Small electronics packers keep asking us for a machine that makes their own carrier tape: plastic strip goes in, empty pocketed and punched tape comes out on a reel. We'd build about 60 a year, each to one customer's order. The first wants 24 mm tape to EIA-481 with pockets 6 x 12 x 1.5 mm deep at 8 mm pitch. The next will want another pocket, so swapping shapes must stay cheap and take less than two hours. I want at least 3.5 m a minute.

Raw strip is polystyrene, 30 x 0.3 mm, in rolls up to 450 mm across on 76.2 mm cores; allow 15 kg on the spindle. Finished tape goes onto standard 13 inch reels with a 13 mm hole and three key slots, and some customers wind paper in between. They have 230 V single phase, 2 kW at most, and air at 0.5 to 0.7 MPa. Keep it within 2.8 m long, 0.7 m deep and 1.75 m high, and under 350 kg. It should roll into place and then stand firm, with the tape 0.85 to 1.1 m above the floor so people can thread it standing. It's sold in the EU: hot, cutting and closing parts need guarding, and one emergency stop must take away motor power and air.

Works cost should stay under 16,000 euros, with no tooling that 60 machines can't pay for. We have the usual machine builder's shop: turning, milling, welding, sheet work, painting and some printing. Outside firms do castings, grinding, hardening, mouldings, extrusions, gears and plating.

## Design

## What a metre of tape asks

EIA-481 wants sprocket holes of 1.5 to 1.6 mm every 4 mm, and pocket centres 11.5 mm from them. Forming, punching and slitting must therefore share one edge of the strip as datum.

Strip 0.3 mm thick, heated from both faces, needs about 0.15² / 0.1 = 0.23 s to warm through. A one-second cycle allows more: 0.25 s to feed, 0.15 to close, 0.45 to dwell and 0.15 to open. At 3.5 m/min that cycle needs 58 mm a shot. Seven pockets (56 mm) fall short, and eight leave only a tenth in hand. I take nine, 72 mm, which gives 4.3 m/min.

## Flat tools, moved by air

| Choice | Taken | Alternative | Why it loses |
|---|---|---|---|
| Forming | flat mould, 9 cavities | drum | 40 pockets at 8 mm need a 102 mm drum, with 40 cavities on a curved face for every customer |
| Tool drive | air cylinders | servo press at each tool | five more drives and screws against the cost limit |
| Feed | servo slide with chucks | air slide against a stop | meets its stop at 0.4 m/s every second; a new shot needs a reset stop |
| Die | bought hardened bushes in a milled plate | one hardened, wire-cut die | a worn hole scraps the whole die |

Heater and mould stand 144 mm apart, exactly two shots, so each heated length lands whole on the mould. The punch follows 224 mm later, a whole number of pockets.

## Heating, blowing, punching

**Heater.** Two brass blocks, 75 mm long, overlap the shot by 1.5 mm at each end. Warming the strip takes about 0.68 g × 1.4 J/gK × 110 K = 105 W at one shot a second; four 200 W cartridges also bring the blocks to heat in about two minutes. Each block sits on 12 mm of glass-filled PPS, which passes roughly 15 W to the platen.

**Forming.** Air enters inside a 74 x 21 mm seal. At 0.5 MPa it pushes the tools apart with 1,550 mm² × 0.5 = 780 N. A 63 mm cylinder with a 12 mm tail rod clamps with 1,500 N. A 50 mm one gives 925 N; less 41 N for the ram's return spring, that leaves only 104 N to squeeze the seal. A slim 25 mm cylinder closes the tool first, at low force.

**Punch.** Twenty-seven holes of 1.55 mm shear 27 × π × 1.55 × 0.3 = 39 mm², about 2 kN at 50 MPa; the stripper springs add up to 0.4 kN, the return springs 0.1 kN. An 80 mm cylinder gives 2.5 kN at 0.5 MPa, with almost nothing left for blunt pins, so the bore is 100 mm. The side plates tie the top to the base, so this force stays out of the deck. Pins have 0.025 mm a side in their bushes, so die, stripper and holder keep their holes within a 0.02 mm zone.

## Keeping the strip on one edge

Grooved rails carry the strip, and five light ball plungers press it against the front groove. The forming station slides across the tape on deck dowels and the punch station on a cross key, so micrometers can shift them without letting them turn.

The dancer is a 400 mm arm swinging 25°. Its pin rises 169 mm and frees about 145 mm of strip, two shots, while the pay-off starts.

## What each axis needs and has

| Axis | Needs | Has |
|---|---|---|
| Pay-off | 4.3 m/min at the core | 22 rpm × π × 76.2 mm = 5.3 m/min, clutch to 1 N m |
| Heaters | contact on both faces, plus 41 N of return spring at the upper one | 400 N each |
| Ram, mould lift | 780 N, plus 41 N of return spring at the ram | 1,500 N |
| Punch | 2.5 kN | 3.9 kN |
| Two moving chucks | about 20 N of tape pull | 2 × 150 N × 0.3 = 90 N grip |
| Feed | 20 N, plus 2 kg × 5.7 m/s² = 11 N at the slide; turning the screw and rotor comes on top | 700 N (1.3 N m, 10 mm lead) |
| Slitter | about 0.1 N m | 0.8 N m |
| Take-up | lifting a hanging loop | 2 N m, slipping |

The feed motor is larger than its load requires. On the pay-off shaft, 150 N acts 63 mm from the front bearing's centre: 9.5 N m, or 12 MPa in 20 mm steel.

## Pieces and how they are made

At 60 a year no piece earns an injection mould or casting pattern.

| Family | Material | Process, and what it asks |
|---|---|---|
| Frame, arms | S235 tube, 40 x 3 | sawn, drilled, welded; rivet nuts where 3 mm is too thin to tap |
| Doors, boxes, hood | DC01, 1.5 mm | laser, folded; open corners |
| Deck | S235, 12 mm | laser, reamed in a jig, plated; two diameters of M6 thread |
| Station plates, feed blocks | 6061-T6 | milled, anodised; few set-ups |
| Mould, pressure plate, die plate | 42CrMo4, pre-hardened | milled, no heat treatment after; round pocket corners |
| Knives | O1 | turned, hardened, ground |
| Rails | C45 bright flat | milled, blackened |
| Heater blocks; insulators | brass; PPS-GF40 | milled |
| Entry horn, trim guide | acetal | milled |
| Reel flanges; clear guards | acrylic; PC | laser; PC browns at the edges |

Cylinders, ball screw, profile rail, bearings, pins, bushes, motors, valves, drives and controls are bought. We make no circuit board.

## Wires left, air right

The left bay holds the electrical panel, the right bay air and the trim bin. Cables and tubes drop through sealed grommets behind the stations. The lower heater's leads hang in slack loops, so its stroke does not pull on their terminals. The stop relay drops both contactors, the stepper supply and the air dump valve.

## Building and servicing

The frame is welded, painted and fitted with panels and doors. The tape line is built and aligned on its deck on trestles, then craned on. The stroke nuts of the upper heater and the ram are set before the return springs go over them. Arms, reels, boxes and screen follow. A new pocket needs a mould, with a pressure plate if it outgrows the seal and a punch tool if it grows wider or its depth or holes change; the mould comes off with four screws and an air tube, and returns on two dowels. The front slitter plate comes off for regrinding the knives.

## Check against the brief

- **Speed:** 4.3 m/min calculated (the program's show runs at 1.5 s a shot, only 2.9 m/min, and must be cut to the one-second cycle); heating and forming at that rate to be tested.
- **Tape to EIA-481:** pins 1.55 mm and knives 24 mm apart suit it; finished tape to be measured. Pocket size is missed: cavities of 6 x 12 mm at the rim narrow to 5.74 x 11.74 at the floor, and the strip's walls take more inside. The mould's cavities must grow by both; the seal's opening, now flush with the end pockets, must grow with them, and the 13 mm channels must be checked for that.
- **Pocket change under two hours:** to be tested; the price of a new mould and punch tool is still to be worked out. Pitches that do not divide 72 mm, such as 16 or 20, need another shot and moved stations. Pockets over 13 mm wide or 2 mm deep also need new chuck frames, and over 2.5 mm deep they foul the rail stands.
- **Rolls and reels:** met; flanges are 505 mm for 450 mm rolls, the core hub 75.6 mm, the reel arbor 12.7 mm with three drive pins. 15 kg puts 12 MPa in the pay-off shaft and 150 N × 320 mm / 5,100 mm³ = 9 MPa in its arm; even mild steel yields above 200.
- **Interleaving paper:** a pin carries the roll; winding to be tested.
- **Power:** met; heaters, servo, 24 V supply and reel motors are rated at about 1.4 kW together, near 1.6 kW of the 2 kW with their losses.
- **Air:** met; the forming, punching and gripping forces above hold at 0.5 MPa, and the door's regulators hold back a 0.7 MPa supply. The heaters' 400 N needs 0.6 MPa and falls to about 345 N, of which the upper one's return spring leaves 304 N, still enough for contact. The cylinders use about 190 litres of free air a minute, the price of simple drives.
- **Size:** met as modelled; 2,488 x 631 x 1,565 mm over reels, knobs and motors, against 2,800 x 700 x 1,750. The missing enclosure must be drawn within the same limits.
- **Mass:** about 300 kg estimated, which leaves 50 for the enclosure; to be weighed.
- **Moving and standing:** met; four 120 kg castors carry 480 kg, three on an uneven floor 360, and four screw feet take over.
- **Tape height:** met, 970 mm, between 850 and 1,100.
- **Emergency stop:** provided; to be tested. With air dumped, friction alone could let the upper tools sink, so return springs outweigh them. Heater and ram each have one round the cylinder's tail rod, under a screwed cap: 25 N against 14 N and 17 N of hanging tool. The punch has four round its posts: 66 N against 27 N. With the tools shut they take 41 N each from heater and ram, and 103 N from the punch.
- **Guarding:** missed. Knives and gears are covered, but hands can reach the 220 °C blocks, the closing tools and the feed slide. An interlocked enclosure must be added before sale, and inside it a fixed guard round the blocks, which stay hot after it is opened. Still to be worked out are how far the enclosure must stand off the tools for the time they take to stop, its openings for strip and tape, and how the guard lets out the leads that move with the blocks. The model still lacks the enclosure and this fixed guard.
- **Cost:** not costed; bought parts, shop hours and enclosure must be added up against 16,000 euros before release. Air drives, flat tools, bushed die and the absence of moulded or cast pieces serve it.

One more weak spot: the strip waits one shot between heater and mould and loses about a seventh of its heat, so the blocks must run hotter.

design.py (build123d, millimetres) builds the pieces and their assembly, and ends with product, the parts list, where each made piece names the folder of its shop programs. Part 1 of 6:

FILE: design.py
"""Flat-die carrier tape forming machine.

Strip comes off the clear reel and runs toward +x between two grooved rails. While it rests it is heated, blown into
nine pockets and punched; two chucks on a servo slide then pull it on by one shot. It is slit to width and wound up.
"""

import math
from collections import defaultdict
from contextlib import contextmanager

from build123d import *


# ---------------------------------------------------------------- sizes

UP, DOWN, LEFT, RIGHT, FRONT, BACK = (0, 0, 1), (0, 0, -1), (-1, 0, 0), (1, 0, 0), (0, -1, 0), (0, 1, 0)
ORIGIN = [(0, 0, 0)]
CUT = Mode.SUBTRACT
PITCH = {3: 0.5, 4: 0.7, 5: 0.8, 6: 1, 8: 1.25, 10: 1.5, 12: 1.75, 16: 2}
CLEAR = {3: 3.4, 4: 4.5, 5: 5.5, 6: 6.6, 8: 9, 10: 11}
CAP_HEAD = {3: 5.5, 4: 7, 5: 8.5, 6: 10, 8: 13, 10: 16}  # ISO 4762
COUNTERBORE = {3: 6.5, 4: 8, 5: 9.5, 6: 11, 8: 14.5, 10: 17.5}
SUNK = 0.5  # a cap head lies so far under the face
LEAD_IN = 0.5
RIVET_NUT = {5: (7, 12), 6: (9, 14)}  # hole, length
TIGHT, TOOL_FIT = 0.03, 0.01  # a seat is so much under what is pressed into it; in the punch tool, so much under or over


def pair(x, y=0, z=0):
    return [(-x, y, z), (x, y, z)]


def four(x, y, z=0):
    return pair(x, -y, z) + pair(x, y, z)


def row(count, pitch):
    return [(k - (count - 1) / 2) * pitch for k in range(count)]


def level(points, z):
    return [(p[0], p[1], z) for p in points]


# Tape: EIA-481, 24 mm, slit from 30 mm strip
TAPE_Y, TAPE_Z = 205, 970
STRIP_W, STRIP_T, TAPE_W = 30, 0.3, 24
SHOT, HOLE_PITCH, POCKET_PITCH = 72, 4, 8
POCKET_L, POCKET_W, POCKET_DEPTH, POCKET_DRAFT = 6, 12, 1.5, 5
SPROCKET_Y = 1.75 - TAPE_W / 2
POCKET_Y = SPROCKET_Y + 11.5
POCKETS = [(x, POCKET_Y) for x in row(SHOT // POCKET_PITCH, POCKET_PITCH)]
PINS = [(x, SPROCKET_Y) for x in row(SHOT // HOLE_PITCH, HOLE_PITCH)] + POCKETS
PILOTS = [(SHOT / 2 + HOLE_PITCH * k, SPROCKET_Y) for k in (0.5, 2.5)]
CHANNEL_W = POCKET_W + 1  # room for the formed pockets

# Cabinet
WIDTH, DEPTH, FRAME_Z, FRAME_H, DECK_T = 1300, 500, 88, 750, 12
TUBE, TUBE_WALL, TUBE_R = 40, 3, 4
FRAME_TOP = FRAME_Z + FRAME_H
DECK_Z = FRAME_TOP + DECK_T
LONG_L, CROSS_L, OPENING_H = WIDTH - 2 * TUBE, DEPTH - 2 * TUBE, FRAME_H - 2 * TUBE
LOW_Z, MID_Z, HIGH_Z = FRAME_Z + TUBE / 2, FRAME_Z + FRAME_H / 2, FRAME_TOP - TUBE / 2
MULLION_X = 745
SIDE_POST_Y = 320
BAYS = {"left": (TUBE, MULLION_X - TUBE / 2), "right": (MULLION_X + TUBE / 2, WIDTH - TUBE)}
SHEET, BEND_R, CORNER_GAP, PLATE_T = 1.5, 1.5, 0.2, 2
PAD_L, PAD_W, PAD_T, CASTOR_X, FOOT_X, CASTOR_HOLES = 175, 100, 8, 60, 155, four(24, 24)
PAD_Z = FRAME_Z - PAD_T
LUG, LUG_T = 40, 10
DECK_SCREWS = [(x, y, 0) for x in (150, WIDTH / 2, WIDTH - 150) for y in (TUBE + LUG / 2, DEPTH - TUBE - LUG / 2)]
REAR_SCREWS_X, REAR_MARGIN = row(5, 290), 6
FAN_AT, FAN, FAN_HOLES = (600, 250), 120, four(52.5, 52.5)  # x, z
VENT_X, VENT_Z, VENT_L, VENT_W = [1012 + x for x in row(3, 110)], [700 + z for z in row(5, 16)], 90, 6
MAINS_AT, AIR_AT, INLET_D = (150, 200), (1190, 200), 20  # x, z in the rear panel

# Doors
DOOR_GAP, DOOR_H, DOOR_DEPTH, HINGE_IN, HINGE_WASHER_T = 3, 665, 18, 9, 1.6
DOOR_Z = FRAME_Z + TUBE + HINGE_WASHER_T + DOOR_H / 2
HINGE_X = TUBE + DOOR_GAP + HINGE_IN
DOOR_SWING = 105
STIFFENER_L, STIFFENER_W, STIFFENER_T, STIFFENER_FROM = 450, 15, 10, 15
STAY_W, STAY_T, STAY_BOSS_D, STAY_ON_DOOR, STAY_ON_FRAME = 16, 5, 16, (150, 1.5), (250, 19)  # places from the hinge
STAY_Z = FRAME_Z + TUBE + HINGE_WASHER_T + SHEET + STIFFENER_T
LATCH_Z, LATCH_OFF, LATCH_W, LATCH_H, LATCH_T, LATCH_SCREWS = 465, 72, 24, 80, 5, [(0, -32, 0), (0, 32, 0)]
KEEPER_W, KEEPER_H, KEEPER_T, CAM_L, CAM_W, CAM_T, CAM_SQUARE = 12, 40, 5, 48, 18, 3, 8
CAM_PLAY = 0.8
CAM_Y = DOOR_DEPTH + KEEPER_T + CAM_PLAY
CONTROLS_X = 1016
COLUMNS = [CONTROLS_X + x for x in row(4, 84)]
SELECTORS = [(x, z) for z in (696, 584) for x in (COLUMNS[0], COLUMNS[3])]
THERMOSTATS = [(CONTROLS_X + x, 589) for x in row(2, 90)]
REGULATORS = [(x, 440) for x in COLUMNS]
GAUGES = [(x, 341) for x in COLUMNS]
DOOR_LABELS = [(COLUMNS[0], 734), *[(x, 632) for x in (COLUMNS[0], COLUMNS[3])], *[(x, 632) for x, _ in THERMOSTATS], *[(x, 477) for x in COLUMNS]]
LABEL_W, LABEL_H, LABEL_T = 40, 12, 0.8
BUTTON_HOLE, THERMOSTAT_CUT, REGULATOR_HOLE, GAUGE_HOLE = 22.3, 45, 30.5, 50.5  # IEC 60947-5-1 buttons, DIN 43700 48 x 48 instruments

# Stations
HEATER_X = 218
FORMER_X = HEATER_X + 2 * SHOT  # each heated length lands whole on the mould
PUNCH_X = FORMER_X + 28 * POCKET_PITCH
NARROW_W, PUNCH_W = 120, 154
BASE_D, BASE_T, SIDE_D, SIDE_T, TOP_T = 180, 16, 140, 12, 12
SIDE_Z = DECK_Z + BASE_T
HEATER_SIDE_H, SIDE_H, PUNCH_TOP_T = 186, 162, 20
WINDOW_W, WINDOW_R, WINDOW_Z, WINDOW_BRIDGE = 64, 8, 54, 28
SIDE_SCREW_Y, BASE_SCREW_Y, BASE_SCREW_IN, BASE_SLOT, WASHER_T = 60, 80, 14, 8, 1.6
DECK_DOWEL_L, DECK_DOWEL_OUT, DOWEL_SLOT, FORMER_DOWELS = 16, 5, 9, [(0, -78, 0), (0, 78, 0)]
KEY, KEY_T, KEY_R, KEY_DOWELS = 70, 6, 8, [(0, -24, 0), (0, 24, 0)]  # under the punch station
POST_D, POST_X, POST_Y, POST_IN, BUSH_D, BUSH_L, BUSH_SEAT = 12, 30, 52, 3, 21, 30, 21.04  # LM12UU
REAR_POSTS, ALL_POSTS = pair(POST_X, POST_Y), four(POST_X, POST_Y)
HEATER_POST_L, FORMER_POST_L, PUNCH_POST_L = 208, 184, 104
PLATEN_W, PLATEN_FRONT, PLATEN_REAR, PLATEN_T, PUNCH_PLATEN_W = 92, 42, 68, 15, 126
TOOL_W, TOOL_D, TOOL_SCREWS, TOOL_DOWELS, DOWEL_D = 90, 80, four(30, 32), [(14, 32, 0), (-14, -32, 0)], 6
STROKE, FULL_STROKE, NOSE_W, NOSE_H = 20, 25, 25, 6  # the stroke nuts cut the full stroke down, and so set the tools on the strip
INSULATOR_T, INSULATOR_SINK, HEATER_L, HEATER_W, HEATER_H, HEATER_SCREWS = 12, 7, 75, 48, 20, four(32, 18)
CARTRIDGE_D, CARTRIDGE_Y, CARTRIDGE_Z, CARTRIDGE_SCREW_X, RELIEF_L, HEATER_EARTH_X, CUT_OUT_X, CUT_OUT_L = 8, 7, 7, 24, 8, -12, 14, 14
CLOTH_T = 0.13  # on the heaters' noses, so that the hot strip lets go
MOULD_H, POCKET_R, VENT_D, VENT_IN, VENT_BACK_D, VENT_LAND, PLENUM_W, PLENUM_H = 17, 1, 0.5, 0.65, 2, 1.5, 16, 8
SEAL_L, SEAL_W, SEAL_B, SEAL_T, SEAL_GROOVE, SEAL_ROOM, SEAL_R = SHOT + 2, 21, 2, 2, 1.6, 0.5, 4
AIR_PORT_Z, AIR_HOLE_Y = 5.5, 4
CYLINDER_Z = SIDE_Z + HEATER_SIDE_H + TOP_T  # the face on which both upper cylinders stand
RISER_W, RISER_D, RISER_SCREWS = 100, 108, four(40, 46)
RISER_T = CYLINDER_Z - (SIDE_Z + SIDE_H + TOP_T)
EXTENSION_D, EXTENSION_L = 20, (TAPE_Z - DECK_Z) - (CYLINDER_Z - TAPE_Z - STRIP_T)
PILLAR_D, PILLAR_H, BRIDGE, ROD_HOLE, PUNCH_ROD_HOLE = 14, 54, 80, 26, 36
HEATER_STACK, FORMER_STACK = PLATEN_T + INSULATOR_T + HEATER_H + CLOTH_T, PLATEN_T + MOULD_H
OPEN_Z = TAPE_Z + STRIP_T + STROKE

# Punch tool
PUNCH_STROKE, STRIPPER_GAP, STRIPPER_TRAVEL = 12, 8, 4
DIE_L, DIE_W, DIE_T, DIE_SINK, STRIPPER_T, HOLDER_T, BACKING_T, BOLSTER_T = 100, 70, 15, 10, 8, 8, 4, 20
PIN_D, PILOT_D, PIN_L, PILOT_L = 1.55, 1.52, 20, 23  # EIA-481 asks holes of 1.5 to 1.6
SHANK_D, SHANK_L, PIN_HEAD_D, PIN_HEAD_H = 2, 16, 3, 2
DIE_BUSH_D, DIE_BUSH_BORE, DIE_BUSH_L, SLUG_HOLE = 3, 1.6, 8, 2.2
GUIDE_PIN_D, GUIDE_PIN_L, GUIDE_HEAD_D, GUIDE_PINS = 6, 32, 8, [(-26, 25, 0), (26, -25, 0)]
SPRING_SPOTS, HOLDER_SCREWS, DIE_DOWELS = four(38, 25), four(16, 25), [(0, -25, 0), (0, 22, 0)]
SPRING_D, SPRING_WIRE, SPRING_COILS, SPRING_L, SPRING_FREE, SPRING_HOLE, SPRING_POCKET = 10, 1.4, 7, 22, 26, 11, 5
SHOULDER_D, STRIPPER_SINK = 6, 5
DIE_CHANNEL, DIE_RAMP = POCKET_DEPTH + 0.1, 2.5
SLUG_L, SLUG_W, SLUG_AT = 90, 18, (5, -4.5)
STRIPPER_Z = TAPE_Z + STRIP_T + STRIPPER_GAP
PUNCH_PLATEN_Z = STRIPPER_Z + STRIPPER_T + SPRING_L - SPRING_POCKET
BOLSTER_Z = TAPE_Z - DIE_T - BOLSTER_T
PUNCH_SPRING_D, PUNCH_SPRING_WIRE, PUNCH_SPRING_COILS, PUNCH_SPRING_FREE = 24.8, 1.6, 9, 70  # round the posts and their ball bushes: 66 N together with the tool open, 103 N shut
PUNCH_SPRING_L = PUNCH_PLATEN_Z - (TAPE_Z - DIE_T)
PARALLEL_T, PARALLEL_X, PARALLEL_SCREW_Y = 12, 57, 40
DRAWER_W, DRAWER_D, DRAWER_H, DRAWER_KNOB_Z, RUNNER_T = 99, 136, 62, 54, 5
RUNNER_SCREWS = pair(30, (DRAWER_D + CAP_HEAD[6]) / 2)  # their heads stop the drawer
APRON_W, APRON_D, APRON_H, APRON_Y, APRON_SCREWS, APRON_HOLES_Z = 104, 16, 42, -64, pair(40), (-8, -36)
PUNCH_SPACER_T = 14
PUNCH_CYLINDER_Z = SIDE_Z + SIDE_H + PUNCH_TOP_T + PUNCH_SPACER_T

# Compact cylinders: side, length, bore, rod, stroke, half the hole pitch, thread of the holes, reach of the rod at rest
HEATER_CYL = dict(side=44, length=106, bore=32, rod=16, stroke=FULL_STROKE, holes=17, m=5, reach=CYLINDER_Z - OPEN_Z - HEATER_STACK)
FORMER_CYL = dict(side=75, length=50, bore=63, rod=20, stroke=FULL_STROKE, holes=30, m=8, reach=CYLINDER_Z - OPEN_Z - FORMER_STACK)
TAIL_D, TAIL_NUT_T, ROD_THREAD, PISTON_T, PORT_IN, PORT_L, GROOVE = 12, 10, 16, 8, 10, 14, 4
RETURN_D, RETURN_WIRE, RETURN_COILS, RETURN_FREE = 30.3, 1.8, 8, 78  # round the stroke nuts of the upper heater and the ram: 25 N with the tool open, 41 N shut
SPRING_CAP, SPRING_CAP_L, SPRING_CAP_FLANGE, SPRING_CAP_STUD = 32, 20, 5, 10
RETURN_L = STROKE + TAIL_NUT_T + SPRING_CAP_L - SPRING_CAP_FLANGE
APPROACH_CYL = dict(side=38, length=72, bore=25, rod=10, stroke=FULL_STROKE, holes=14, m=5, reach=PILLAR_H + TOP_T - STROKE - TAIL_NUT_T - SPRING_CAP_L)
PUNCH_CYL = dict(side=114, length=84, bore=100, rod=32, stroke=PUNCH_STROKE, holes=47, m=10, reach=PUNCH_CYLINDER_Z - PUNCH_PLATEN_Z - PLATEN_T)
PUNCH_BOLT_SINK = 14

# Adjusters
MIC_W, MIC_T, MIC_H, MIC_Z, MIC_STEM, MIC_GAP, MIC_SCREWS = 36, 14, 20, 9, 9.5, 9, pair(11)  # low enough for the slug drawer to slide over
PUNCH_MIC_Y = 135
PITCH_SCREW_Y, PITCH_SCREW_Z, PITCH_SCREW_L, KNOB_D, KNOB_L, KNOB_X = 162, 888, 150, 34, 55, 25

# Rails and their stands
RAIL_W, RAIL_H, RAIL_GAP, RAIL_SCREW_Y, GROOVE_H, TONGUE_H = 12, 8, 26, 19.5, 0.8, 1.5
DATUM_DEPTH = (STRIP_W - RAIL_GAP) / 2  # the strip's edge runs on the floor of the front groove
REAR_DEPTH = DATUM_DEPTH + 0.4
FUNNEL_L, FUNNEL_DEPTH, FUNNEL_ANGLE = 20, 5.4, 60
EDGE_PLUNGERS_X, EDGE_PLUNGER = (140, 430, 515, 660, 1225), dict(m=4, length=9, ball=2.5, out=0.8)
RAIL_Z = TAPE_Z - RAIL_H / 2
ENTRY_RAIL, EXIT_RAIL = (60, PUNCH_X - DIE_L / 2 - 2), (PUNCH_X + DIE_L / 2 + 2, 1246)
ENTRY_X, STANDS_X = 78, (495, 680, 1095)
STAND_T, STAND_W, STAND_H, STAND_SCREW_Y = 16, 50, RAIL_Z - DECK_Z, 15
ENTRY_T, ENTRY_FRONT = 20, 60
HORN_L, HORN_H, HORN_R, HORN_SCREWS = 24, 34, 20, [(0, -6.5, -27), (0, 6.5, -27)]
GLIDE_L = 50  # keeps the strip off the deck's edge
SHELF_L, SHELF_W, SHELF_T, SHELF_Z, SHELF_Y, SHELF_SCREW_Y = 62, 76, 10, 900, -15, 20
TERMINAL_L, TERMINAL_W, TERMINAL_H, TERMINAL_Y, TERMINAL_SCREWS, TERMINAL_POLES, COVER_T = 54, 22, 14, -26, pair(21), row(4, 8), 3
SHELF_CLIP_AT, STAND_CLIP_Y = (-8, -5), -43
LEAD_LOOPS, LEAD_LOOP_R, LEAD_LOOP_RISE = (38, 32), 20, 4  # the lower heater's leads loop so far behind their clamp, and keep slack at the top of its stroke

# Chucks
CHUCK_W, CHUCK_BACK, CHUCK_THROAT, CHUCK_LOW, CHUCK_ARM, CHUCK_LINTEL, CHUCK_TOP, CHUCK_R = 44, 45, 32, -24, -10, 16, 52, 6.5
CHUCK_CYL_D, CHUCK_CYL_SCREWS, CHUCK_SCREWS = 26, pair(15, 0, 36), pair(12, 0, 5)
CHUCK_STROKE, CHUCK_GAP = 5, 4  # the pad meets the strip before the piston meets its end
JAW_L, JAW_T, JAW_PAD_T = 36, 7, 1.5
JAW_SLOT, ROD_FLATS = 2, 8
JAW_Z = STRIP_T + CHUCK_GAP + JAW_PAD_T
FIXED_CHUCK_X, CHUCK_SPACING, CHUCK_POST_H = 461, 81, 140

# Feed: the ball screw's axis lies at SCREW_Y, SCREW_Z
SLIDE_X, FEED_STROKE, LEAD, SCREW_Y, SCREW_Z = 826, 100, 10, 292, 985
BED_Y, BED_T, BED_END, BED_Z = 345, 12, 1115, (952, 1008)
BED_SLOT, BED_SLOT_W = 1.5, 15.2  # the rail, both bearing blocks and the motor's mount rest on this slot's lower wall, which lines them up
BED_OFF = BED_Y - SCREW_Y
FEED_LEGS_X, FEED_LEG_W, FEED_LEG_T, FEED_LEG_H, FEED_LEG_Z, FEED_LEG_SCREWS = (802, 1080), 70, 20, 158, (962, 998), pair(22)
GUIDE_X, GUIDE_L, GUIDE, GUIDE_HOLES, GUIDE_SINK = 876, 172, 15, row(3, 60), 5.3  # HGR15
GUIDE_BLOCK_H, GUIDE_BLOCK_HOLES = 24, [(x, 0, z) for x in (-15, 15) for z in (-19, 19)]  # HGW15CC
CARRIAGE_L, CARRIAGE_H, CARRIAGE_FRONT, CARRIAGE_SINK, YOKE_SCREWS = 48, 60, 30, 12, [(0, 0, -22), (0, 0, 22)]
NUT_D, NUT_FLANGE_T, NUT_HOLES = 28, 10, [(0, y * 19 * math.cos(math.pi / 6), z * 19 / 2) for y in (-1, 1) for z in (-1, 1)]
YOKE_T, YOKE_H = SCREW_Y - CARRIAGE_FRONT - TAPE_Y - CHUCK_BACK, 60
END_H, END_FRONT, END_SCREW_Z = 62, 24, 15
BUFFER_D, BUFFER_L, HOME_BUFFER_L, BUFFER_GAP, BUFFER_AT = 10, 16, 25, 3, (16, 25)  # the home buffer stands 10 beyond the nut's screw heads
SUPPORT_T, THRUST_T, THRUST_SEAT, CAP_T, CAP, CAP_SCREWS = 16, 25, 15.8, 4, 42, four(15, 15)
SUPPORT_X = SLIDE_X - CARRIAGE_L / 2 - BUFFER_GAP - HOME_BUFFER_L - SUPPORT_T
THRUST_X = SLIDE_X + CARRIAGE_L / 2 + FEED_STROKE + BUFFER_GAP + BUFFER_L
MOUNT_X, MOUNT_L, MOUNT_FRONT, MOUNT_SCREWS_X = THRUST_X + THRUST_T + CAP_T + 3, 48, 31, (11, 37)
SERVO, SERVO_L, SERVO_PILOT, SERVO_HOLES = 60, 98, 50, four(35 / math.sqrt(2), 35 / math.sqrt(2))  # 60 flange, 70 circle
SERVO_X = MOUNT_X + MOUNT_L
FLAG_W, FLAG_L, FLAG_SCREWS = 14, 52, [(0, 0, 0), (0, 14, 0)]
LIMIT_OFF = (FLAG_W + BUFFER_GAP) / 2  # the flag's edge trips a limit half way to the buffer
SENSORS_X = (SLIDE_X - LIMIT_OFF, SLIDE_X + FLAG_W, SLIDE_X + FEED_STROKE + LIMIT_OFF)

# Slitter
SLITTER_X, SLITTER_W, SLITTER_T, SLITTER_GAP, SLITTER_TOP = 1274, 48, 10, 54, 1013
SLITTER_FOOT_D, SLITTER_FOOT_T, SLITTER_FOOT_Y, SLITTER_FOOT_SCREWS, SLITTER_SCREW_X = 150, 10, 10, four(14, 64), 14
SLITTER_Z = DECK_Z + SLITTER_FOOT_T
MODULE, GEAR_TEETH, PINION_TEETH, GEAR_W, GEAR_HUB_L, GEAR_BORE, BACKLASH = 1, 40, 20, 8, 8, 8, 0.1
ARBORS_Z = (TAPE_Z - MODULE * GEAR_TEETH / 2, TAPE_Z + MODULE * GEAR_TEETH / 2)
PINION_Z = ARBORS_Z[0] - MODULE * (GEAR_TEETH + PINION_TEETH) / 2 - 2 * BACKLASH
ARBOR_D, JOURNAL_D, SLIP_JOURNAL_D, FLAT, PRELOAD_T = 12, 10.005, 9.99, 0.5, 1  # the journals are k5 and g5
ARBOR_BODY_D = ARBOR_D - 0.01
KNIFE_D, KNIFE_T, KNIFE_BORE, KNIFE_HUB_D, KNIFE_L, KNIFE_GAP = 41, 3, 24, 28, 10, 0.03
KNIFE_SPIGOT_D = KNIFE_BORE + 0.015  # a light press fit, ground on both pieces
GUARD_W, GUARD_T, GUARD_Z, GUARD_SCREWS_Z, GUARD_SLOT = 72, 3, (862, 1012), (895, 995), (33, 7)
TRIM_T, TRIM_SLOT, TRIM_YS, TRIM_W, TRIM_R, TRIM_DEPTH, TRIM_Z = 22, (25, 6), row(2, 28), 5, 25, 15, -19
HOSE_D, HOSE_BORE, HOSE_SOCKET, HOSE_Z = 12, 10, 15, 730
BIN_AT, BIN_L, BIN_W, BIN_H = (975, 232), 400, 300, 170
GEAR_Y = SLITTER_GAP / 2 + SLITTER_T + 2
CASE_W, CASE_T, CASE_WALL, CASE_Z, CASE_FLOOR, CASE_SCREW_Z = 54, 21, 5, 872, 898, 884
STEPPER_L, STEPPER_PLATE_T, STEPPER_PLATE_TOP, STEPPER_HOLES = 68, 6, 958, four(15.5, 15.5)  # NEMA 17
EXIT_ROD_AT = (1344, 926)
HOOD_X, HOOD_Y, HOOD_H, HOOD_SLOT, HOOD_SLOT_IN = (1247, 1378), (150, 266), 54, (4, 32), 8

# Reel arms
PAYOFF_X, PAYOFF_Z, TAKEUP_X, TAKEUP_Y = -320, 1312, 1750, 400
SPINDLE_H, SADDLE_W, SADDLE_Y, SADDLE_T = 64, 90, (-58, 80), 8
ARM_Z, ARM_ANGLE, ARM_RISE, ARM_HOLE_Z, ARM_CABLE_Z, ARM_CABLE_Y = 684, 54, 335, 861, 1170, SIDE_POST_Y - 10
ARM_PLATE_T, ARM_PLATE_W, ARM_PLATE_Z = 8, 100, (663, 833)
ARM_SCREWS = [(0, 672), (-35, HIGH_Z), (35, HIGH_Z)]  # y from the side post, z
ARM_TOP = PAYOFF_Z - SPINDLE_H - SADDLE_T
POST_AT_X, POST_TOP, POST_FOOT, POST_FOOT_T, POST_FOOT_SCREWS = 1232, 1420, 100, 10, four(34, 34)
BEAM_Z, BEAM_END, BEAM_ANGLE, BEAM_RISE, CAP_SHEET = 1140, 1795, 35, 182, 2
TAKEUP_Z = BEAM_Z + TUBE / 2 + SADDLE_T + SPINDLE_H
SPOOL_Z, SPOOL_Y, SPOOL_PIN_L, REEL_ARBOR, DISC_D, DISC_T, DISC_HUB_D, DISC_L = 1366, 345, 232, 12.7, 82, 6, 30, 20  # the arbor takes the 13 mm hole of EIA-481 reels
HOUSING_L, HOUSING_R, HOUSING_FOOT, SHAFT_D, SHAFT_COLLAR, SPINDLE_BORE, SPINDLE_BEARING_W = 50, 26, 14, 20, 4, 42, 12
HOUSING_Y, SHAFT_SEAT = SADDLE_Y[0], SHAFT_D + 0.01
HOUSING_SCREWS = [(x, HOUSING_Y + y, 0) for x in (-38.5, 38.5) for y in (10, HOUSING_L - 10)]
BRACKET_Y, BRACKET_T, BRACKET_TOP, BRACKET_SCREWS_X, GEARHEAD_OFF, GEARHEAD_HOLES = 52, 12, 56, 30, 15, four(47 / math.sqrt(2), 47 / math.sqrt(2))  # 80 gearhead, 94 circle
CLUTCH_Y, CLUTCH_L, CLUTCH_END_D, SHAFT_END_Y = 4, 44, 12, 22
REEL_D, REEL_T, REEL_GAP, CORE_D, SPIGOT_D, REEL_SCREW_R, COLLAR_D, COLLAR_L, HUB_RECESS = 505, 5, 32, 75.6, 40, 26.5, 65, 54, 3  # for a 3 inch roll core, 76.2
REEL_SCREWS = [(REEL_SCREW_R * math.cos(a), REEL_SCREW_R * math.sin(a), 0) for a in (math.pi / 4 + k * math.pi / 2 for k in range(4))]
HUB_L = SIDE_POST_Y + HOUSING_Y - SHAFT_COLLAR - (TAPE_Y - REEL_GAP / 2)
CORE_PLUNGER_Z, CORE_PLUNGER = 14, dict(m=6, length=14, ball=3.5, out=1)
DRIVE_PIN_D, DRIVE_PIN_HOLE, DRIVE_PIN_L, DRIVE_PIN_IN, DRIVE_PIN_R = 1.5, 1.55, 12, 7, 9  # in the three key slots of an EIA-481 reel, 1.5 wide at least
REEL_KEY_L, REEL_KEY_W = 5.4, 2.3
COLLAR_WALL, HUB_SCREW_Z, TAKEUP_REEL_W = 11, 15, 28.4

# Side boxes, dancer
BOX_W, BOX_H, BOX_DEPTH, BOX_Z, LID_DEPTH, LID_PLAY = 370, 465, 120, 429.5, 16, 0.4
BOX_PLATE_W, BOX_PLATE_T = 100, 4
BOX_Y = SIDE_POST_Y - BOX_DEPTH / 2
BOX_SCREWS_Z, BOX_CABLE, CABLE_HOLE, BUSH_ROOM, LID_SCREW_IN = (250, 430, 610), (354, 540), 16, 6, 8
RODS, ROD_D, ROD_L = [(-330, 600), (-56, 600)], 44, 110
ROD_PLATE_AT, ROD_PLATE_L, ROD_PLATE_H, ROD_PLATE_T = (-BOX_W / 2, 614), 350, 88, 5
# The strip runs under the dancer's pin, over the first rod and under the second: the swing stores two shots
DANCER_X, DANCER_L, DANCER_H, DANCER_T, DANCER_SWING, DANCER_STOP_R = -22, 400, 14, 5, 25, 24
DANCER_Z = RODS[0][1] + ROD_D / 2 + DANCER_H / 2
DANCER_STOP = (DANCER_X - DANCER_STOP_R, DANCER_Z + DANCER_STOP_R * math.tan(math.radians(DANCER_SWING)) + (DANCER_H + SHOULDER_D) / 2 / math.cos(math.radians(DANCER_SWING)))
PIVOT_D, PIVOT_L, PIVOT_PLAY, PIVOT_HUB_D, PIVOT_SPIGOT_D, PIVOT_EYE_D = 8, 25, 0.2, 20, 16, 26
DANCER_OFF = WASHER_T + PIVOT_L - PIVOT_PLAY / 2 - DANCER_T  # from the box's face to the arm
BOSS_D, BOSS_L, DANCER_PIN_D, DANCER_FLANGE_D, DANCER_FLANGE_T, DANCER_TRACK = 16, DANCER_OFF - 0.5, 12, 20, 3, STRIP_W + 4
DANCER_SENSOR, SENSOR_GAP = (-150, DANCER_Z), 1.5
LOOP_SENSORS, LOOP_SENSOR_D, LOOP_SENSOR_L = [(1340, 520), (1340, 300)], 18, 70  # they look along +x at the face of the hanging tape
HANDLE_AT, HANDLE_PITCH = (-52, 415), 48

# Screen, tower light
SCREEN_X, SCREEN_Y, SCREEN_Z, SCREEN_W, SCREEN_H, SCREEN_DEPTH = 907, 390, 1319, 260, 185, 70
PANEL_X, PANEL_CUT, BUTTON_X, START_Z, STOP_Z, SCREEN_LABELS_Z = -15, (172, 133), 102, 38, -36, (65, -8)
POLE_D, POLE_WALL, POLE_FOOT_D, POLE_FOOT_T, POLE_FOOT_SCREWS, POLE_BORE = 32, 3, 80, 8, four(22, 22), 24
POLE_PLATE_L, POLE_PLATE_W, POLE_PLATE_T = 236, 44, 5
POLE_Y = SCREEN_Y + SCREEN_DEPTH / 2 - 5
TOWER_AT, TOWER_D, TOWER_TIER, TOWER_BASE_TOP, TOWER_SCREWS = (35, 430), 28, 36, 1283, [(0, -16, 0), (0, 16, 0)]
GROMMETS, GROMMET_HOLE = [(110, 340), (HEATER_X, 350), (FORMER_X, 350), (FIXED_CHUCK_X + 15, 350), (700, 400), (1150, 392)], 40

# Panels in the cabinet
BOARD_Y, BOARD_T = DEPTH - TUBE + TUBE_R, 3
BOARD_FACE = BOARD_Y - BOARD_T
BOARD_H, BOARD_W, BOARD_LUG_IN = 650, {"left": 656, "right": 466}, 60
DIN_X, DIN_L, DIN_Z, DIN_SCREWS, DIN_H = 290, 440, (670, 530, 400), pair(210), 7.5  # EN 60715, 35 x 7.5
DUCT_Z, DUCT_W, DUCT_H, DUCT_SLOTS = (750, 590, 470, 325), 30, 40, row(21, 20)
DUCT_END_X, REEL_POLE_X = 530, 430  # where wires pass from duct to duct, and where the first contactor switches the reel motors
SERVO_DRIVE_AT, SERVO_DRIVE, STEP_DRIVE_AT, STEP_DRIVE = (640, 650), (50, 160, 135), (640, 440), (34, 118, 76)
MANIFOLD_AT, VALVE_PITCH, MANIFOLD_SCREWS, MANIFOLD_T = (1000, 620), 19, four(107, 12), 26
VALVES_X, MANIFOLD_L, MANIFOLD_H, VALVE_T = row(10, VALVE_PITCH), 230, 64, 27
RAM_VALVE, BLOW_VALVE = 3, 5  # 5/3, both outlets exhausted in the middle; the second blows the pockets from one outlet, and frees them from the other
AIR_UNIT_AT, AIR_UNIT_SCREWS = (1040, 330), pair(60, 34)
FAN_WINDOW, AIR_WINDOW = 130, 50
DOOR_CLIP_AT = (1210, SHEET, 515)
FRAME_EARTH, REAR_EARTH, DECK_EARTH, PLUG_AT = (TUBE_R + PLATE_T, 400, 430), (215, DEPTH, 200), (270, 410, 0), (-60, 640, 18)
DOOR_EARTHS = {"left": (100, SHEET, 640), "right": (WIDTH - 100, SHEET, 640)}


# ---------------------------------------------------------------- features


def block(x0, x1, y0, y1, z0, z1, mode=Mode.ADD):
    with Locations((x0, y0, z0)):
        Box(x1 - x0, y1 - y0, z1 - z0, align=Align.MIN, mode=mode)


def slab(width, depth, z0, z1, r=0, at=ORIGIN, mode=Mode.ADD, plane=Plane.XY):
    """A rectangle with corners of radius r at each point, extruded from z0 to z1."""
    with BuildSketch(plane.offset(z0)) as outline:
        with Locations(*[p[:2] for p in at]):
            RectangleRounded(width, depth, r) if r else Rectangle(width, depth)
    extrude(outline.sketch, z1 - z0, dir=plane.z_dir, mode=mode)


def prism(corners, z0, z1, plane=Plane.XY, mode=Mode.ADD):
    """A polygon extruded from z0 to z1; a third number rounds that corner."""
    with BuildSketch(plane.offset(z0)) as outline:
        Polygon(*[c[:2] for c in corners], align=None)
        for x, y, r in (c for c in corners if len(c) == 3):
            fillet(outline.vertices().sort_by_distance((x, y, 0))[0], r)
    extrude(outline.sketch, z1 - z0, dir=plane.z_dir, mode=mode)


def turned(profile, plane=Plane.XY, mode=Mode.ADD):
    """A profile of (diameter, z) corners revolved about the plane's normal; a third number chamfers that corner."""
    with BuildSketch(Plane(plane.origin, x_dir=plane.x_dir, z_dir=-plane.y_dir)) as half:
        Polygon(*[(c[0] / 2, c[1]) for c in profile], align=None)
        for d, z, size in (c for c in profile if len(c) == 3):
            chamfer(half.vertices().sort_by_distance((d / 2, z, 0))[0], size)
    revolve(half.sketch, Axis(plane.origin, plane.z_dir), mode=mode)


def slotted(length, width, points, z0, z1, turn=0):
    with BuildSketch(Plane.XY.offset(z0)) as slots:
        with Locations(*[p[:2] for p in points]):
            SlotOverall(length, width, rotation=turn)
    extrude(slots.sketch, z1 - z0, dir=UP, mode=CUT)


def faces_at(points, out):
    return Locations(*[Plane(Vector(*p), z_dir=out).location for p in points])


def pegs(d, points, out, length):
    with faces_at(points, out):
        Cylinder(d / 2, length, align=(Align.CENTER, Align.CENTER, Align.MIN))


def hexagon(flats, z0, z1, mode=Mode.ADD):
    with BuildSketch(Plane.XY.offset(z0)) as outline:
        RegularPolygon(flats / 2, 6, major_radius=False)
    extrude(outline.sketch, z1 - z0, mode=mode)


def drilled(d, points, out, depth):
    """Holes into the face that looks toward out."""
    with faces_at(points, out):
        Cylinder(d / 2, depth, align=(Align.CENTER, Align.CENTER, Align.MAX), mode=CUT)


def coned(d, points, out, depth):
    with faces_at(points, out):
        Cone(d / 2 - depth, d / 2, depth, align=(Align.CENTER, Align.CENTER, Align.MAX), mode=CUT)


def seat(d, points, out, depth):
    """A reamed or bored hole with its lead-in."""
    drilled(d, points, out, depth)
    coned(d + 2 * LEAD_IN, points, out, LEAD_IN)


def dowel_hole():
    """In the foot of a piece that stands on one of the deck's dowels."""
    seat(DOWEL_D + 0.02, ORIGIN, DOWN, DECK_DOWEL_OUT + 2)


def tapped(m, points, out, depth):
    """Blind threads, with the tap drill's run-on."""
    drilled(m, points, out, depth)
    drilled(round(m - PITCH[m], 2), points, out, depth + 2 * PITCH[m])


def counterbored(m, points, out, through, sink=None):
    drilled(CLEAR[m], points, out, through)
    drilled(COUNTERBORE[m], points, out, sink or m + SUNK)


def tube(length):
    """Frame tube along z, about its middle."""
    slab(TUBE, TUBE, -length / 2, length / 2, TUBE_R)
    slab(TUBE - 2 * TUBE_WALL, TUBE - 2 * TUBE_WALL, -length / 2, length / 2, TUBE_R - TUBE_WALL, mode=CUT)


def wall_holes(d, places, out):
    """Holes in one wall of a frame tube, at (across, along)."""
    drilled(d, [(out[0] * TUBE / 2 or a, out[1] * TUBE / 2 or a, z) for a, z in places], out, TUBE_WALL)


def pan(width, height, depth, sides=(LEFT, RIGHT, FRONT, BACK)):
    """A folded tray: its outer face at z = 0, flanges toward -z that meet corner to corner."""
    bend = BEND_R + SHEET
    slab(width - 2 * bend, height - 2 * bend, -SHEET, 0)
    for out in sides:
        reach, span = (width / 2, height / 2) if out[0] else (height / 2, width / 2)
        across = Plane((0, 0, 0), x_dir=out, z_dir=Vector(out).cross(Vector(UP)))
        with BuildSketch(across) as fold:
            with Locations((reach - bend, -bend)):
                Circle(bend)
                Circle(BEND_R, mode=CUT)
                Rectangle(bend, bend, align=Align.MIN, mode=Mode.INTERSECT)
        extrude(fold.sketch, span - bend, both=True)
        wing = span - SHEET - CORNER_GAP
        slab(SHEET, depth - bend, -wing, wing, at=[(reach - SHEET / 2, -(depth + bend) / 2)], plane=across)


def teeth(count, z0, z1):
    """Involute tooth gaps, 20 degrees, cut round a blank; a tooth stands on +x."""
    pitch_r = MODULE * count / 2
    base_r, root_r, tip_r = pitch_r * math.cos(math.radians(20)), pitch_r - 1.25 * MODULE, pitch_r + 1.2 * MODULE
    involute = lambda r: math.tan(math.acos(base_r / r)) - math.acos(base_r / r)
    half_gap = lambda r: (math.pi * MODULE / 2 + BACKLASH) / (2 * pitch_r) + involute(max(r, base_r)) - involute(pitch_r)
    flank = lambda r, side: (r * math.cos(half_gap(r)), side * r * math.sin(half_gap(r)))
    with BuildSketch() as gap:
        with BuildLine():
            for side in (-1, 1):
                ThreePointArc(flank(root_r, side), flank(pitch_r, side), flank(tip_r, side))
            for r in (root_r, tip_r):
                Line(flank(r, -1), flank(r, 1))
        make_face()
    with BuildSketch(Plane.XY.offset(z0)) as gaps:
        with PolarLocations(0, count, 180 / count):
            add(gap.sketch)
    extrude(gaps.sketch, z1 - z0, dir=UP, mode=CUT)


def ring(outer, inner, z0, z1, edge=0):
    ease = (edge,) if edge else ()
    turned([(inner, z0), (outer, z0, *ease), (outer, z1, *ease), (inner, z1)])


def bay_middle(bay):
    return sum(BAYS[bay]) / 2


def about(points, x, z):
    """Places given as (x, z) in the machine, seen on a front face whose middle is at x, z."""
    return [(p[0] - x, p[1] - z, 0) for p in points]


def thirds(radius, start=0):
    return [(radius * math.cos(a), radius * math.sin(a), 0) for a in (math.radians(start + 120 * k) for k in range(3))]


def shifted(points, x=0, y=0, z=0):
    return [(p[0] + x, p[1] + y, (p[2] if len(p) > 2 else 0) + z) for p in points]


ALONG_X = Plane.YZ
ALONG_Y = Plane((0, 0, 0), x_dir=UP, z_dir=BACK)


# ---------------------------------------------------------------- cabinet


def make_leg():
    with BuildPart() as p:
        tube(FRAME_H)
    return p.part


def make_front_rail():
    with BuildPart() as p:
        tube(LONG_L)
        wall_holes(RIVET_NUT[5][0], [(HINGE_IN - TUBE / 2, s * (WIDTH / 2 - HINGE_X)) for s in (-1, 1)], LEFT)
    return p.part


def make_rear_rail():
    with BuildPart() as p:
        tube(LONG_L)
        wall_holes(RIVET_NUT[5][0], [(0, x) for x in REAR_SCREWS_X], BACK)
    return p.part


def make_cross_rail():
    with BuildPart() as p:
        tube(CROSS_L)
    return p.part


def make_arm_rail():
    with BuildPart() as p:
        tube(CROSS_L)
        wall_holes(RIVET_NUT[6][0], [(0, SIDE_POST_Y + y - DEPTH / 2) for y, _ in ARM_SCREWS[1:]], LEFT)
    return p.part


def make_mullion():
    with BuildPart() as p:
        tube(OPENING_H)
    return p.part


def make_left_post():
    with BuildPart() as p:
        tube(OPENING_H)
        wall_holes(RIVET_NUT[6][0], [(0, z - MID_Z) for z in (*BOX_SCREWS_Z, ARM_SCREWS[0][1])], LEFT)
    return p.part


def make_right_post():
    with BuildPart() as p:
        tube(OPENING_H)
        wall_holes(RIVET_NUT[6][0], [(0, z - MID_Z) for z in BOX_SCREWS_Z], RIGHT)
    return p.part


def make_corner_pad():
    """Its origin is the castor's centre."""
    with BuildPart() as p:
        slab(PAD_L, PAD_W, 0, PAD_T, TUBE_R, [(PAD_L / 2 - CASTOR_X, 0)])
        drilled(6, CASTOR_HOLES, DOWN, PAD_T)
        drilled(16, [(FOOT_X - CASTOR_X, 0, 0)], DOWN, PAD_T)
    return p.part


def make_lug():
    with BuildPart() as p:
        slab(LUG, LUG, -LUG_T, 0)
        drilled(8, ORIGIN, UP, LUG_T)
    return p.part


def make_keeper():
    """The shut door lies on its front, and the latch's cam behind it."""
    with BuildPart() as p:
        slab(KEEPER_W, KEEPER_H, -KEEPER_T, 0)
    return p.part


def make_floor_sheet():
    with BuildPart() as p:
        slab(LONG_L, CROSS_L, -PLATE_T, 0)
    return p.part


SIDE_SHEET_W, SIDE_SHEET_Y = SIDE_POST_Y - 1.5 * TUBE, (SIDE_POST_Y + TUBE / 2) / 2
HOSE_HOLES = [(TAPE_Y + y, HOSE_Z) for y in TRIM_YS]


def make_left_side_sheet():
    with BuildPart() as p:
        slab(SIDE_SHEET_W, OPENING_H, -PLATE_T / 2, PLATE_T / 2)
    return p.part


def make_right_side_sheet():
    with BuildPart() as p:
        slab(SIDE_SHEET_W, OPENING_H, -PLATE_T / 2, PLATE_T / 2)
        drilled(CABLE_HOLE, level(about(HOSE_HOLES, SIDE_SHEET_Y, MID_Z), PLATE_T / 2), UP, PLATE_T)
    return p.part


NARROW_SHEET_W = DEPTH - SIDE_POST_Y - 1.5 * TUBE
NARROW_SHEET_Y = DEPTH - TUBE - NARROW_SHEET_W / 2


def make_narrow_side_sheet():
    with BuildPart() as p:
        slab(NARROW_SHEET_W, OPENING_H, -PLATE_T / 2, PLATE_T / 2)
        drilled(CABLE_HOLE + BUSH_ROOM, level(about([BOX_CABLE], NARROW_SHEET_Y, MID_Z), PLATE_T / 2), UP, PLATE_T)
    return p.part


REAR_SCREWS = [(WIDTH / 2 + x, z) for x in REAR_SCREWS_X for z in (LOW_Z, HIGH_Z)]


def make_rear_panel():
    seen = lambda points: about(points, WIDTH / 2, MID_Z)
    with BuildPart() as p:
        slab(WIDTH - 2 * REAR_MARGIN, FRAME_H - 2 * REAR_MARGIN, -PLATE_T, 0, TUBE_R)
        drilled(6.6, seen(REAR_SCREWS), UP, PLATE_T)
        drilled(INLET_D + 0.5, seen([MAINS_AT, AIR_AT]), UP, PLATE_T)
        drilled(CLEAR[4], seen(shifted(FAN_HOLES, *FAN_AT)), UP, PLATE_T)
        slab(VENT_L, VENT_W, -PLATE_T, 0, VENT_W / 3, seen([(x, z) for x in VENT_X for z in VENT_Z]), CUT)
        slab(VENT_L, VENT_W, -PLATE_T, 0, VENT_W / 3, seen([(FAN_AT[0], FAN_AT[1] + z) for z in row(9, 10)]), CUT)
    return p.part


def door_width(bay):
    return BAYS[bay][1] - BAYS[bay][0] - 2 * DOOR_GAP


def door(bay, hinge_side):
    width = door_width(bay)
    pan(width, DOOR_H, DOOR_DEPTH)
    for out in (FRONT, BACK):
        drilled(SHOULDER_D + 0.3, [(hinge_side * (width / 2 - HINGE_IN), out[1] * DOOR_H / 2, -HINGE_IN)], out, SHEET)
    latch = about([(MULLION_X + hinge_side * LATCH_OFF, LATCH_Z)], bay_middle(bay), DOOR_Z)
    slab(LATCH_W - 4, LATCH_H - 32, -SHEET, 0, 2, latch, CUT)
    drilled(CLEAR[4], shifted(LATCH_SCREWS, *latch[0]), UP, SHEET)


def make_left_door():
    with BuildPart() as p:
        door("left", -1)
    return p.part


def make_right_door():
    seen = lambda points: about(points, bay_middle("right"), DOOR_Z)
    with BuildPart() as p:
        door("right", 1)
        drilled(BUTTON_HOLE, seen(SELECTORS), UP, SHEET)
        drilled(REGULATOR_HOLE, seen(REGULATORS), UP, SHEET)
        drilled(GAUGE_HOLE, seen(GAUGES), UP, SHEET)
        slab(THERMOSTAT_CUT + 0.3, THERMOSTAT_CUT + 0.3, -SHEET, 0, at=seen(THERMOSTATS), mode=CUT)
    return p.part


def make_door_stiffener():
    """Lies in the door's bottom flange and carries the stay; its origin is on the stay's pin."""
    with BuildPart() as p:
        slab(STIFFENER_L, STIFFENER_W, -STIFFENER_T, 0, at=[(STIFFENER_FROM + STIFFENER_L / 2 - STAY_ON_DOOR[0], 0)])
        drilled(5, ORIGIN, UP, STIFFENER_T)
    return p.part


def stay_span(swing):
    """From the door's pin to the frame's, with the door so far open."""
    return Vector(*STAY_ON_FRAME) - Vector(*STAY_ON_DOOR).rotate(Axis.Z, -swing)


def make_door_stay():
    """The end of its slot stops the door before the door's edge meets the frame."""
    near, far, slot_w = stay_span(0).length - 3, stay_span(DOOR_SWING).length, SHOULDER_D + 0.4
    with BuildPart() as p:
        with BuildSketch():
            with Locations(((far + 3) / 2, 0)):
                SlotCenterToCenter(far + 3, STAY_W)
            with Locations(((near + far - 0.2) / 2, 0)):
                SlotCenterToCenter(far - 0.2 - near, slot_w, mode=CUT)
            Circle((SHOULDER_D + 0.2) / 2, mode=CUT)
        extrude(amount=STAY_T)
    return p.part


def make_stay_boss():
    with BuildPart() as p:
        ring(STAY_BOSS_D, 5, 0, STAY_Z - FRAME_Z - TUBE, LEAD_IN)
    return p.part


def make_latch_cam():
    with BuildPart() as p:
        slab(CAM_L + CAM_W / 2, CAM_W, -CAM_T, 0, 5, [((CAM_L - CAM_W / 2) / 2, 0)])
        slab(CAM_SQUARE + 0.2, CAM_SQUARE + 0.2, -CAM_T, 0, mode=CUT)
    return p.part


def make_label_plate():
    with BuildPart() as p:
        slab(LABEL_W, LABEL_H, 0, LABEL_T, 1)
    return p.part


def base_screws(width):
    return four(width / 2 - BASE_SCREW_IN, BASE_SCREW_Y)


STATIONS = [(HEATER_X, NARROW_W), (FORMER_X, NARROW_W), (PUNCH_X, PUNCH_W)]
# x, y and turn of each micrometer's block: one in front of each station, and one that sets the punch along the tape
MICROMETERS = [*[(x, TAPE_Y - BASE_D / 2 - MIC_GAP - MIC_T / 2, 0) for x, _ in STATIONS], (PUNCH_X - PUNCH_W / 2 - MIC_GAP - MIC_T / 2, PUNCH_MIC_Y, -90)]
MIC_HOLES = [(x + (0 if turn else s[0]), y + (s[0] if turn else 0), 0) for x, y, turn in MICROMETERS for s in MIC_SCREWS]
STAND_SCREWS = [(0, -STAND_SCREW_Y, 0), (0, STAND_SCREW_Y, 0)]
CHUCK_POST_Y = TAPE_Y + CHUCK_BACK + STAND_T / 2
FEED_LEG_Y = BED_Y + BED_T + FEED_LEG_T / 2
DECK_DOWELS = [*[(x, TAPE_Y, 0) for x in (ENTRY_X, *STANDS_X)], *shifted(FORMER_DOWELS, FORMER_X, TAPE_Y), *shifted(KEY_DOWELS, PUNCH_X, TAPE_Y),
               (FIXED_CHUCK_X, CHUCK_POST_Y, 0), *[(x, FEED_LEG_Y, 0) for x in FEED_LEGS_X]]


def make_deck():
    """Its origin is the front left corner of its top."""
    with BuildPart() as p:
        slab(WIDTH, DEPTH, -DECK_T, 0, TUBE_R, [(WIDTH / 2, DEPTH / 2)])
        for x, cylinder in ((HEATER_X, HEATER_CYL), (FORMER_X, FORMER_CYL)):
            slab(cylinder["side"] + 12, cylinder["side"] + 36, -DECK_T, 0, 8, [(x, TAPE_Y + 12)], CUT)
        drilled(GROMMET_HOLE, shifted(GROMMETS), UP, DECK_T)
        drilled(POLE_BORE + BUSH_ROOM, [(SCREEN_X, POLE_Y, 0), (POST_AT_X, TAKEUP_Y, 0)], UP, DECK_T)
        drilled(CLEAR[8], DECK_SCREWS + [s for x in FEED_LEGS_X for s in shifted(FEED_LEG_SCREWS, x, FEED_LEG_Y)], UP, DECK_T)
        coned(18, DECK_SCREWS, UP, (18 - CLEAR[8]) / 2)
        drilled(CLEAR[6], [s for x in (ENTRY_X, *STANDS_X) for s in shifted(STAND_SCREWS, x, TAPE_Y)] + shifted(pair(STAND_SCREW_Y), FIXED_CHUCK_X, CHUCK_POST_Y), UP, DECK_T)
        drilled(8, shifted(POST_FOOT_SCREWS, POST_AT_X, TAKEUP_Y), UP, DECK_T)
        drilled(6, [s for x, width in STATIONS for s in shifted(base_screws(width), x, TAPE_Y)], UP, DECK_T)
        drilled(6, shifted(POLE_FOOT_SCREWS, SCREEN_X, POLE_Y) + shifted(SLITTER_FOOT_SCREWS, SLITTER_X, TAPE_Y + SLITTER_FOOT_Y), UP, DECK_T)
        drilled(6, [DECK_EARTH], UP, DECK_T)
        seat(DOWEL_D, DECK_DOWELS, UP, DECK_T)
        drilled(4, MIC_HOLES + shifted(TOWER_SCREWS, *TOWER_AT), UP, DECK_T)
    return p.part


def board_screws(bay):
    return [(bay_middle(bay) + x, MID_Z + z) for x, z, _ in four(BOARD_W[bay] / 2 - BOARD_LUG_IN, (OPENING_H - LUG) / 2)]


def ear_screws(size):
    return [(0, -size[1] / 2 - 6, 0), (0, size[1] / 2 + 6, 0)]

def make_electrical_panel():
    seen = lambda points: about(points, bay_middle("left"), MID_Z)
    with BuildPart() as p:
        slab(BOARD_W["left"], BOARD_H, 0, BOARD_T, 5)
        drilled(10, seen(board_screws("left")), DOWN, BOARD_T)
        slab(FAN_WINDOW, FAN_WINDOW, 0, BOARD_T, 8, seen([FAN_AT]), CUT)
        drilled(AIR_WINDOW, seen([MAINS_AT]), DOWN, BOARD_T)
        drilled(4, seen([s for z in DIN_Z + DUCT_Z for s in shifted(DIN_SCREWS, DIN_X, z)]), DOWN, BOARD_T)
        drilled(4, seen(shifted(ear_screws(SERVO_DRIVE), *SERVO_DRIVE_AT) + shifted(ear_screws(STEP_DRIVE), *STEP_DRIVE_AT)), DOWN, BOARD_T)
    return p.part


def make_air_panel():
    seen = lambda points: about(points, bay_middle("right"), MID_Z)
    with BuildPart() as p:
        slab(BOARD_W["right"], BOARD_H, 0, BOARD_T, 5)
        drilled(10, seen(board_screws("right")), DOWN, BOARD_T)
        drilled(AIR_WINDOW, seen([AIR_AT]), DOWN, BOARD_T)
        drilled(4, seen(shifted(MANIFOLD_SCREWS, *MANIFOLD_AT) + shifted(AIR_UNIT_SCREWS, *AIR_UNIT_AT)), DOWN, BOARD_T)
    return p.part


# ---------------------------------------------------------------- stations: origins lie under the tape's centre line


def side_screws(width):
    return four((width - SIDE_T) / 2, SIDE_SCREW_Y)


def cylinder_holes(cylinder, z=0):
    return four(cylinder["holes"], cylinder["holes"], z)


def station_base(width, along):
    """The holes for the deck's screws let the adjusters shift the station 0.3 each way across the tape, which its tools have room for, and 1 along it if they are slots."""
    slab(width, BASE_D, 0, BASE_T, 3)
    if along:
        slotted(BASE_SLOT, CLEAR[6], base_screws(width), 0, BASE_T)
    else:
        drilled(CLEAR[6], base_screws(width), DOWN, BASE_T)
    counterbored(6, side_screws(width), DOWN, BASE_T)


def narrow_base(cylinder, along):
    station_base(NARROW_W, along)
    drilled(ROD_HOLE, ORIGIN, DOWN, BASE_T)
    seat(POST_D - TIGHT, level(REAR_POSTS, BASE_T), UP, BASE_T)
    counterbored(cylinder["m"], cylinder_holes(cylinder, BASE_T), UP, BASE_T)


def make_heater_base():
    with BuildPart() as p:
        narrow_base(HEATER_CYL, True)
    return p.part


def make_former_base():
    """Slides across the tape on two of the deck's dowels, and so stays square to it."""
    with BuildPart() as p:
        narrow_base(FORMER_CYL, False)
        slotted(DOWEL_SLOT, DOWEL_D + 0.02, FORMER_DOWELS, 0, DECK_DOWEL_OUT + 1, 90)
    return p.part


PARALLEL_SCREWS = four(PARALLEL_X, PARALLEL_SCREW_Y)


def make_punch_base():
    with BuildPart() as p:
        station_base(PUNCH_W, True)
        counterbored(6, PARALLEL_SCREWS, DOWN, BASE_T)
        slab(KEY + 4, KEY + 0.04, 0, KEY_T + 0.5, KEY_R - 1, mode=CUT)
        drilled(6, RUNNER_SCREWS, DOWN, BASE_T)
    return p.part


def make_cross_key():
    """It slides across the tape on two of the deck's dowels, and the punch station along the tape on it: the station cannot yaw."""
    with BuildPart() as p:
        slab(KEY, KEY, 0, KEY_T, KEY_R)
        slotted(DOWEL_SLOT, DOWEL_D + 0.02, KEY_DOWELS, 0, KEY_T, 90)
    return p.part


def upright(thick, height, screw_y):
    """A plate that stands across the tape, tapped in both ends."""
    slab(thick, SIDE_D, 0, height)
    for z, out in ((0, DOWN), (height, UP)):
        tapped(6, [(0, -screw_y, z), (0, screw_y, z)], out, 16)


def side_plate(height):
    upright(SIDE_T, height, SIDE_SCREW_Y)
    top = height - WINDOW_BRIDGE
    slab(WINDOW_W, top - WINDOW_Z, -SIDE_T / 2, SIDE_T / 2, WINDOW_R, [(0, (top + WINDOW_Z) / 2)], CUT, ALONG_X)


def make_heater_side():
    with BuildPart() as p:
        side_plate(HEATER_SIDE_H)
    return p.part


def make_station_side():
    with BuildPart() as p:
        side_plate(SIDE_H)
    return p.part


def top_plate(width, thick, posts, rod_hole):
    slab(width, SIDE_D, 0, thick)
    drilled(rod_hole, ORIGIN, DOWN, thick)
    seat(POST_D + 0.03, posts, DOWN, thick)
    counterbored(6, level(side_screws(width), thick), UP, thick)


def make_heater_top():
    with BuildPart() as p:
        top_plate(NARROW_W, TOP_T, REAR_POSTS, ROD_HOLE)
        counterbored(HEATER_CYL["m"], cylinder_holes(HEATER_CYL), DOWN, TOP_T)
    return p.part


def make_former_top():
    with BuildPart() as p:
        top_plate(NARROW_W, TOP_T, REAR_POSTS, ROD_HOLE)
        drilled(6, RISER_SCREWS, DOWN, TOP_T)
    return p.part


def make_punch_top():
    with BuildPart() as p:
        top_plate(PUNCH_W, PUNCH_TOP_T, ALL_POSTS, PUNCH_ROD_HOLE)
        drilled(PUNCH_CYL["m"], cylinder_holes(PUNCH_CYL), DOWN, PUNCH_TOP_T)
        tapped(4, shifted(APRON_SCREWS, y=APRON_Y), DOWN, 9)
    return p.part


def make_punch_apron():
    """Hangs under the top plate, in front of the platen."""
    with BuildPart() as p:
        pan(APRON_W, APRON_D, APRON_H, (FRONT,))
        drilled(CLEAR[4], APRON_SCREWS, UP, SHEET)
        drilled(CLEAR[4], [(0, -APRON_D / 2, z) for z in APRON_HOLES_Z], FRONT, SHEET)
    return p.part


def make_platen():
    """The rod bears on z = 0; the tool sits on top, toward the tape."""
    with BuildPart() as p:
        slab(PLATEN_W, PLATEN_FRONT + PLATEN_REAR, 0, PLATEN_T, 4, [(0, (PLATEN_REAR - PLATEN_FRONT) / 2)])
        seat(BUSH_SEAT, level(REAR_POSTS, PLATEN_T), UP, PLATEN_T)
        seat(DOWEL_D, level(TOOL_DOWELS, PLATEN_T), UP, PLATEN_T)
        counterbored(8, [(0, 0, PLATEN_T)], UP, PLATEN_T)
        drilled(5, TOOL_SCREWS, DOWN, PLATEN_T)
    return p.part


def make_rod_extension():
    with BuildPart() as p:
        ring(EXTENSION_D, 8.5, 0, EXTENSION_L, LEAD_IN)
    return p.part


def make_insulator():
    """Glass-filled PPS bears the block's 220 C for good."""
    with BuildPart() as p:
        slab(TOOL_W, TOOL_D, 0, INSULATOR_T, 3)
        counterbored(5, level(TOOL_SCREWS, INSULATOR_T), UP, INSULATOR_T)
        drilled(CLEAR[4], HEATER_SCREWS, DOWN, INSULATOR_T)
        drilled(10, HEATER_SCREWS, DOWN, INSULATOR_SINK)
    return p.part


CARTRIDGE_SCREWS = [((s * CARTRIDGE_SCREW_X, s * HEATER_W / 2, CARTRIDGE_Z), (0, s, 0)) for s in (-1, 1)]


def make_heater_block():
    """Its nose passes between the rails."""
    with BuildPart() as p:
        slab(HEATER_L, HEATER_W, 0, HEATER_H - NOSE_H)
        slab(HEATER_L, NOSE_W, 0, HEATER_H)
        drilled(CARTRIDGE_D + 0.03, [(HEATER_L / 2, s * CARTRIDGE_Y, CARTRIDGE_Z) for s in (-1, 1)], RIGHT, HEATER_L)
        tapped(4, HEATER_SCREWS, DOWN, 8)
        tapped(6, [(0, HEATER_W / 2, CARTRIDGE_Z)], BACK, 7)
        tapped(4, [(x, HEATER_W / 2, CARTRIDGE_Z) for x in (HEATER_EARTH_X, CUT_OUT_X)], BACK, 9)
        for mouth, out in CARTRIDGE_SCREWS:
            drilled(4, [mouth], out, HEATER_W / 2 - CARTRIDGE_Y)
    return p.part


def forming_tool(nose_length):
    slab(TOOL_W, TOOL_D, 0, MOULD_H - NOSE_H, 3)
    slab(nose_length, NOSE_W, 0, MOULD_H, 2)
    counterbored(5, level(TOOL_SCREWS, MOULD_H - NOSE_H), UP, MOULD_H - NOSE_H)
    seat(DOWEL_D + 0.02, TOOL_DOWELS, DOWN, MOULD_H - NOSE_H)


def air_port(end_y):
    """For an M5 fitting in a forming tool's back."""
    drilled(5, [(0, TOOL_D / 2, AIR_PORT_Z)], BACK, 6)
    drilled(4.2, [(0, TOOL_D / 2, AIR_PORT_Z)], BACK, TOOL_D / 2 - end_y)


VENTS = [vent for x, y in POCKETS for vent in shifted(four(POCKET_L / 2 - VENT_IN, POCKET_W / 2 - VENT_IN), x, y)]
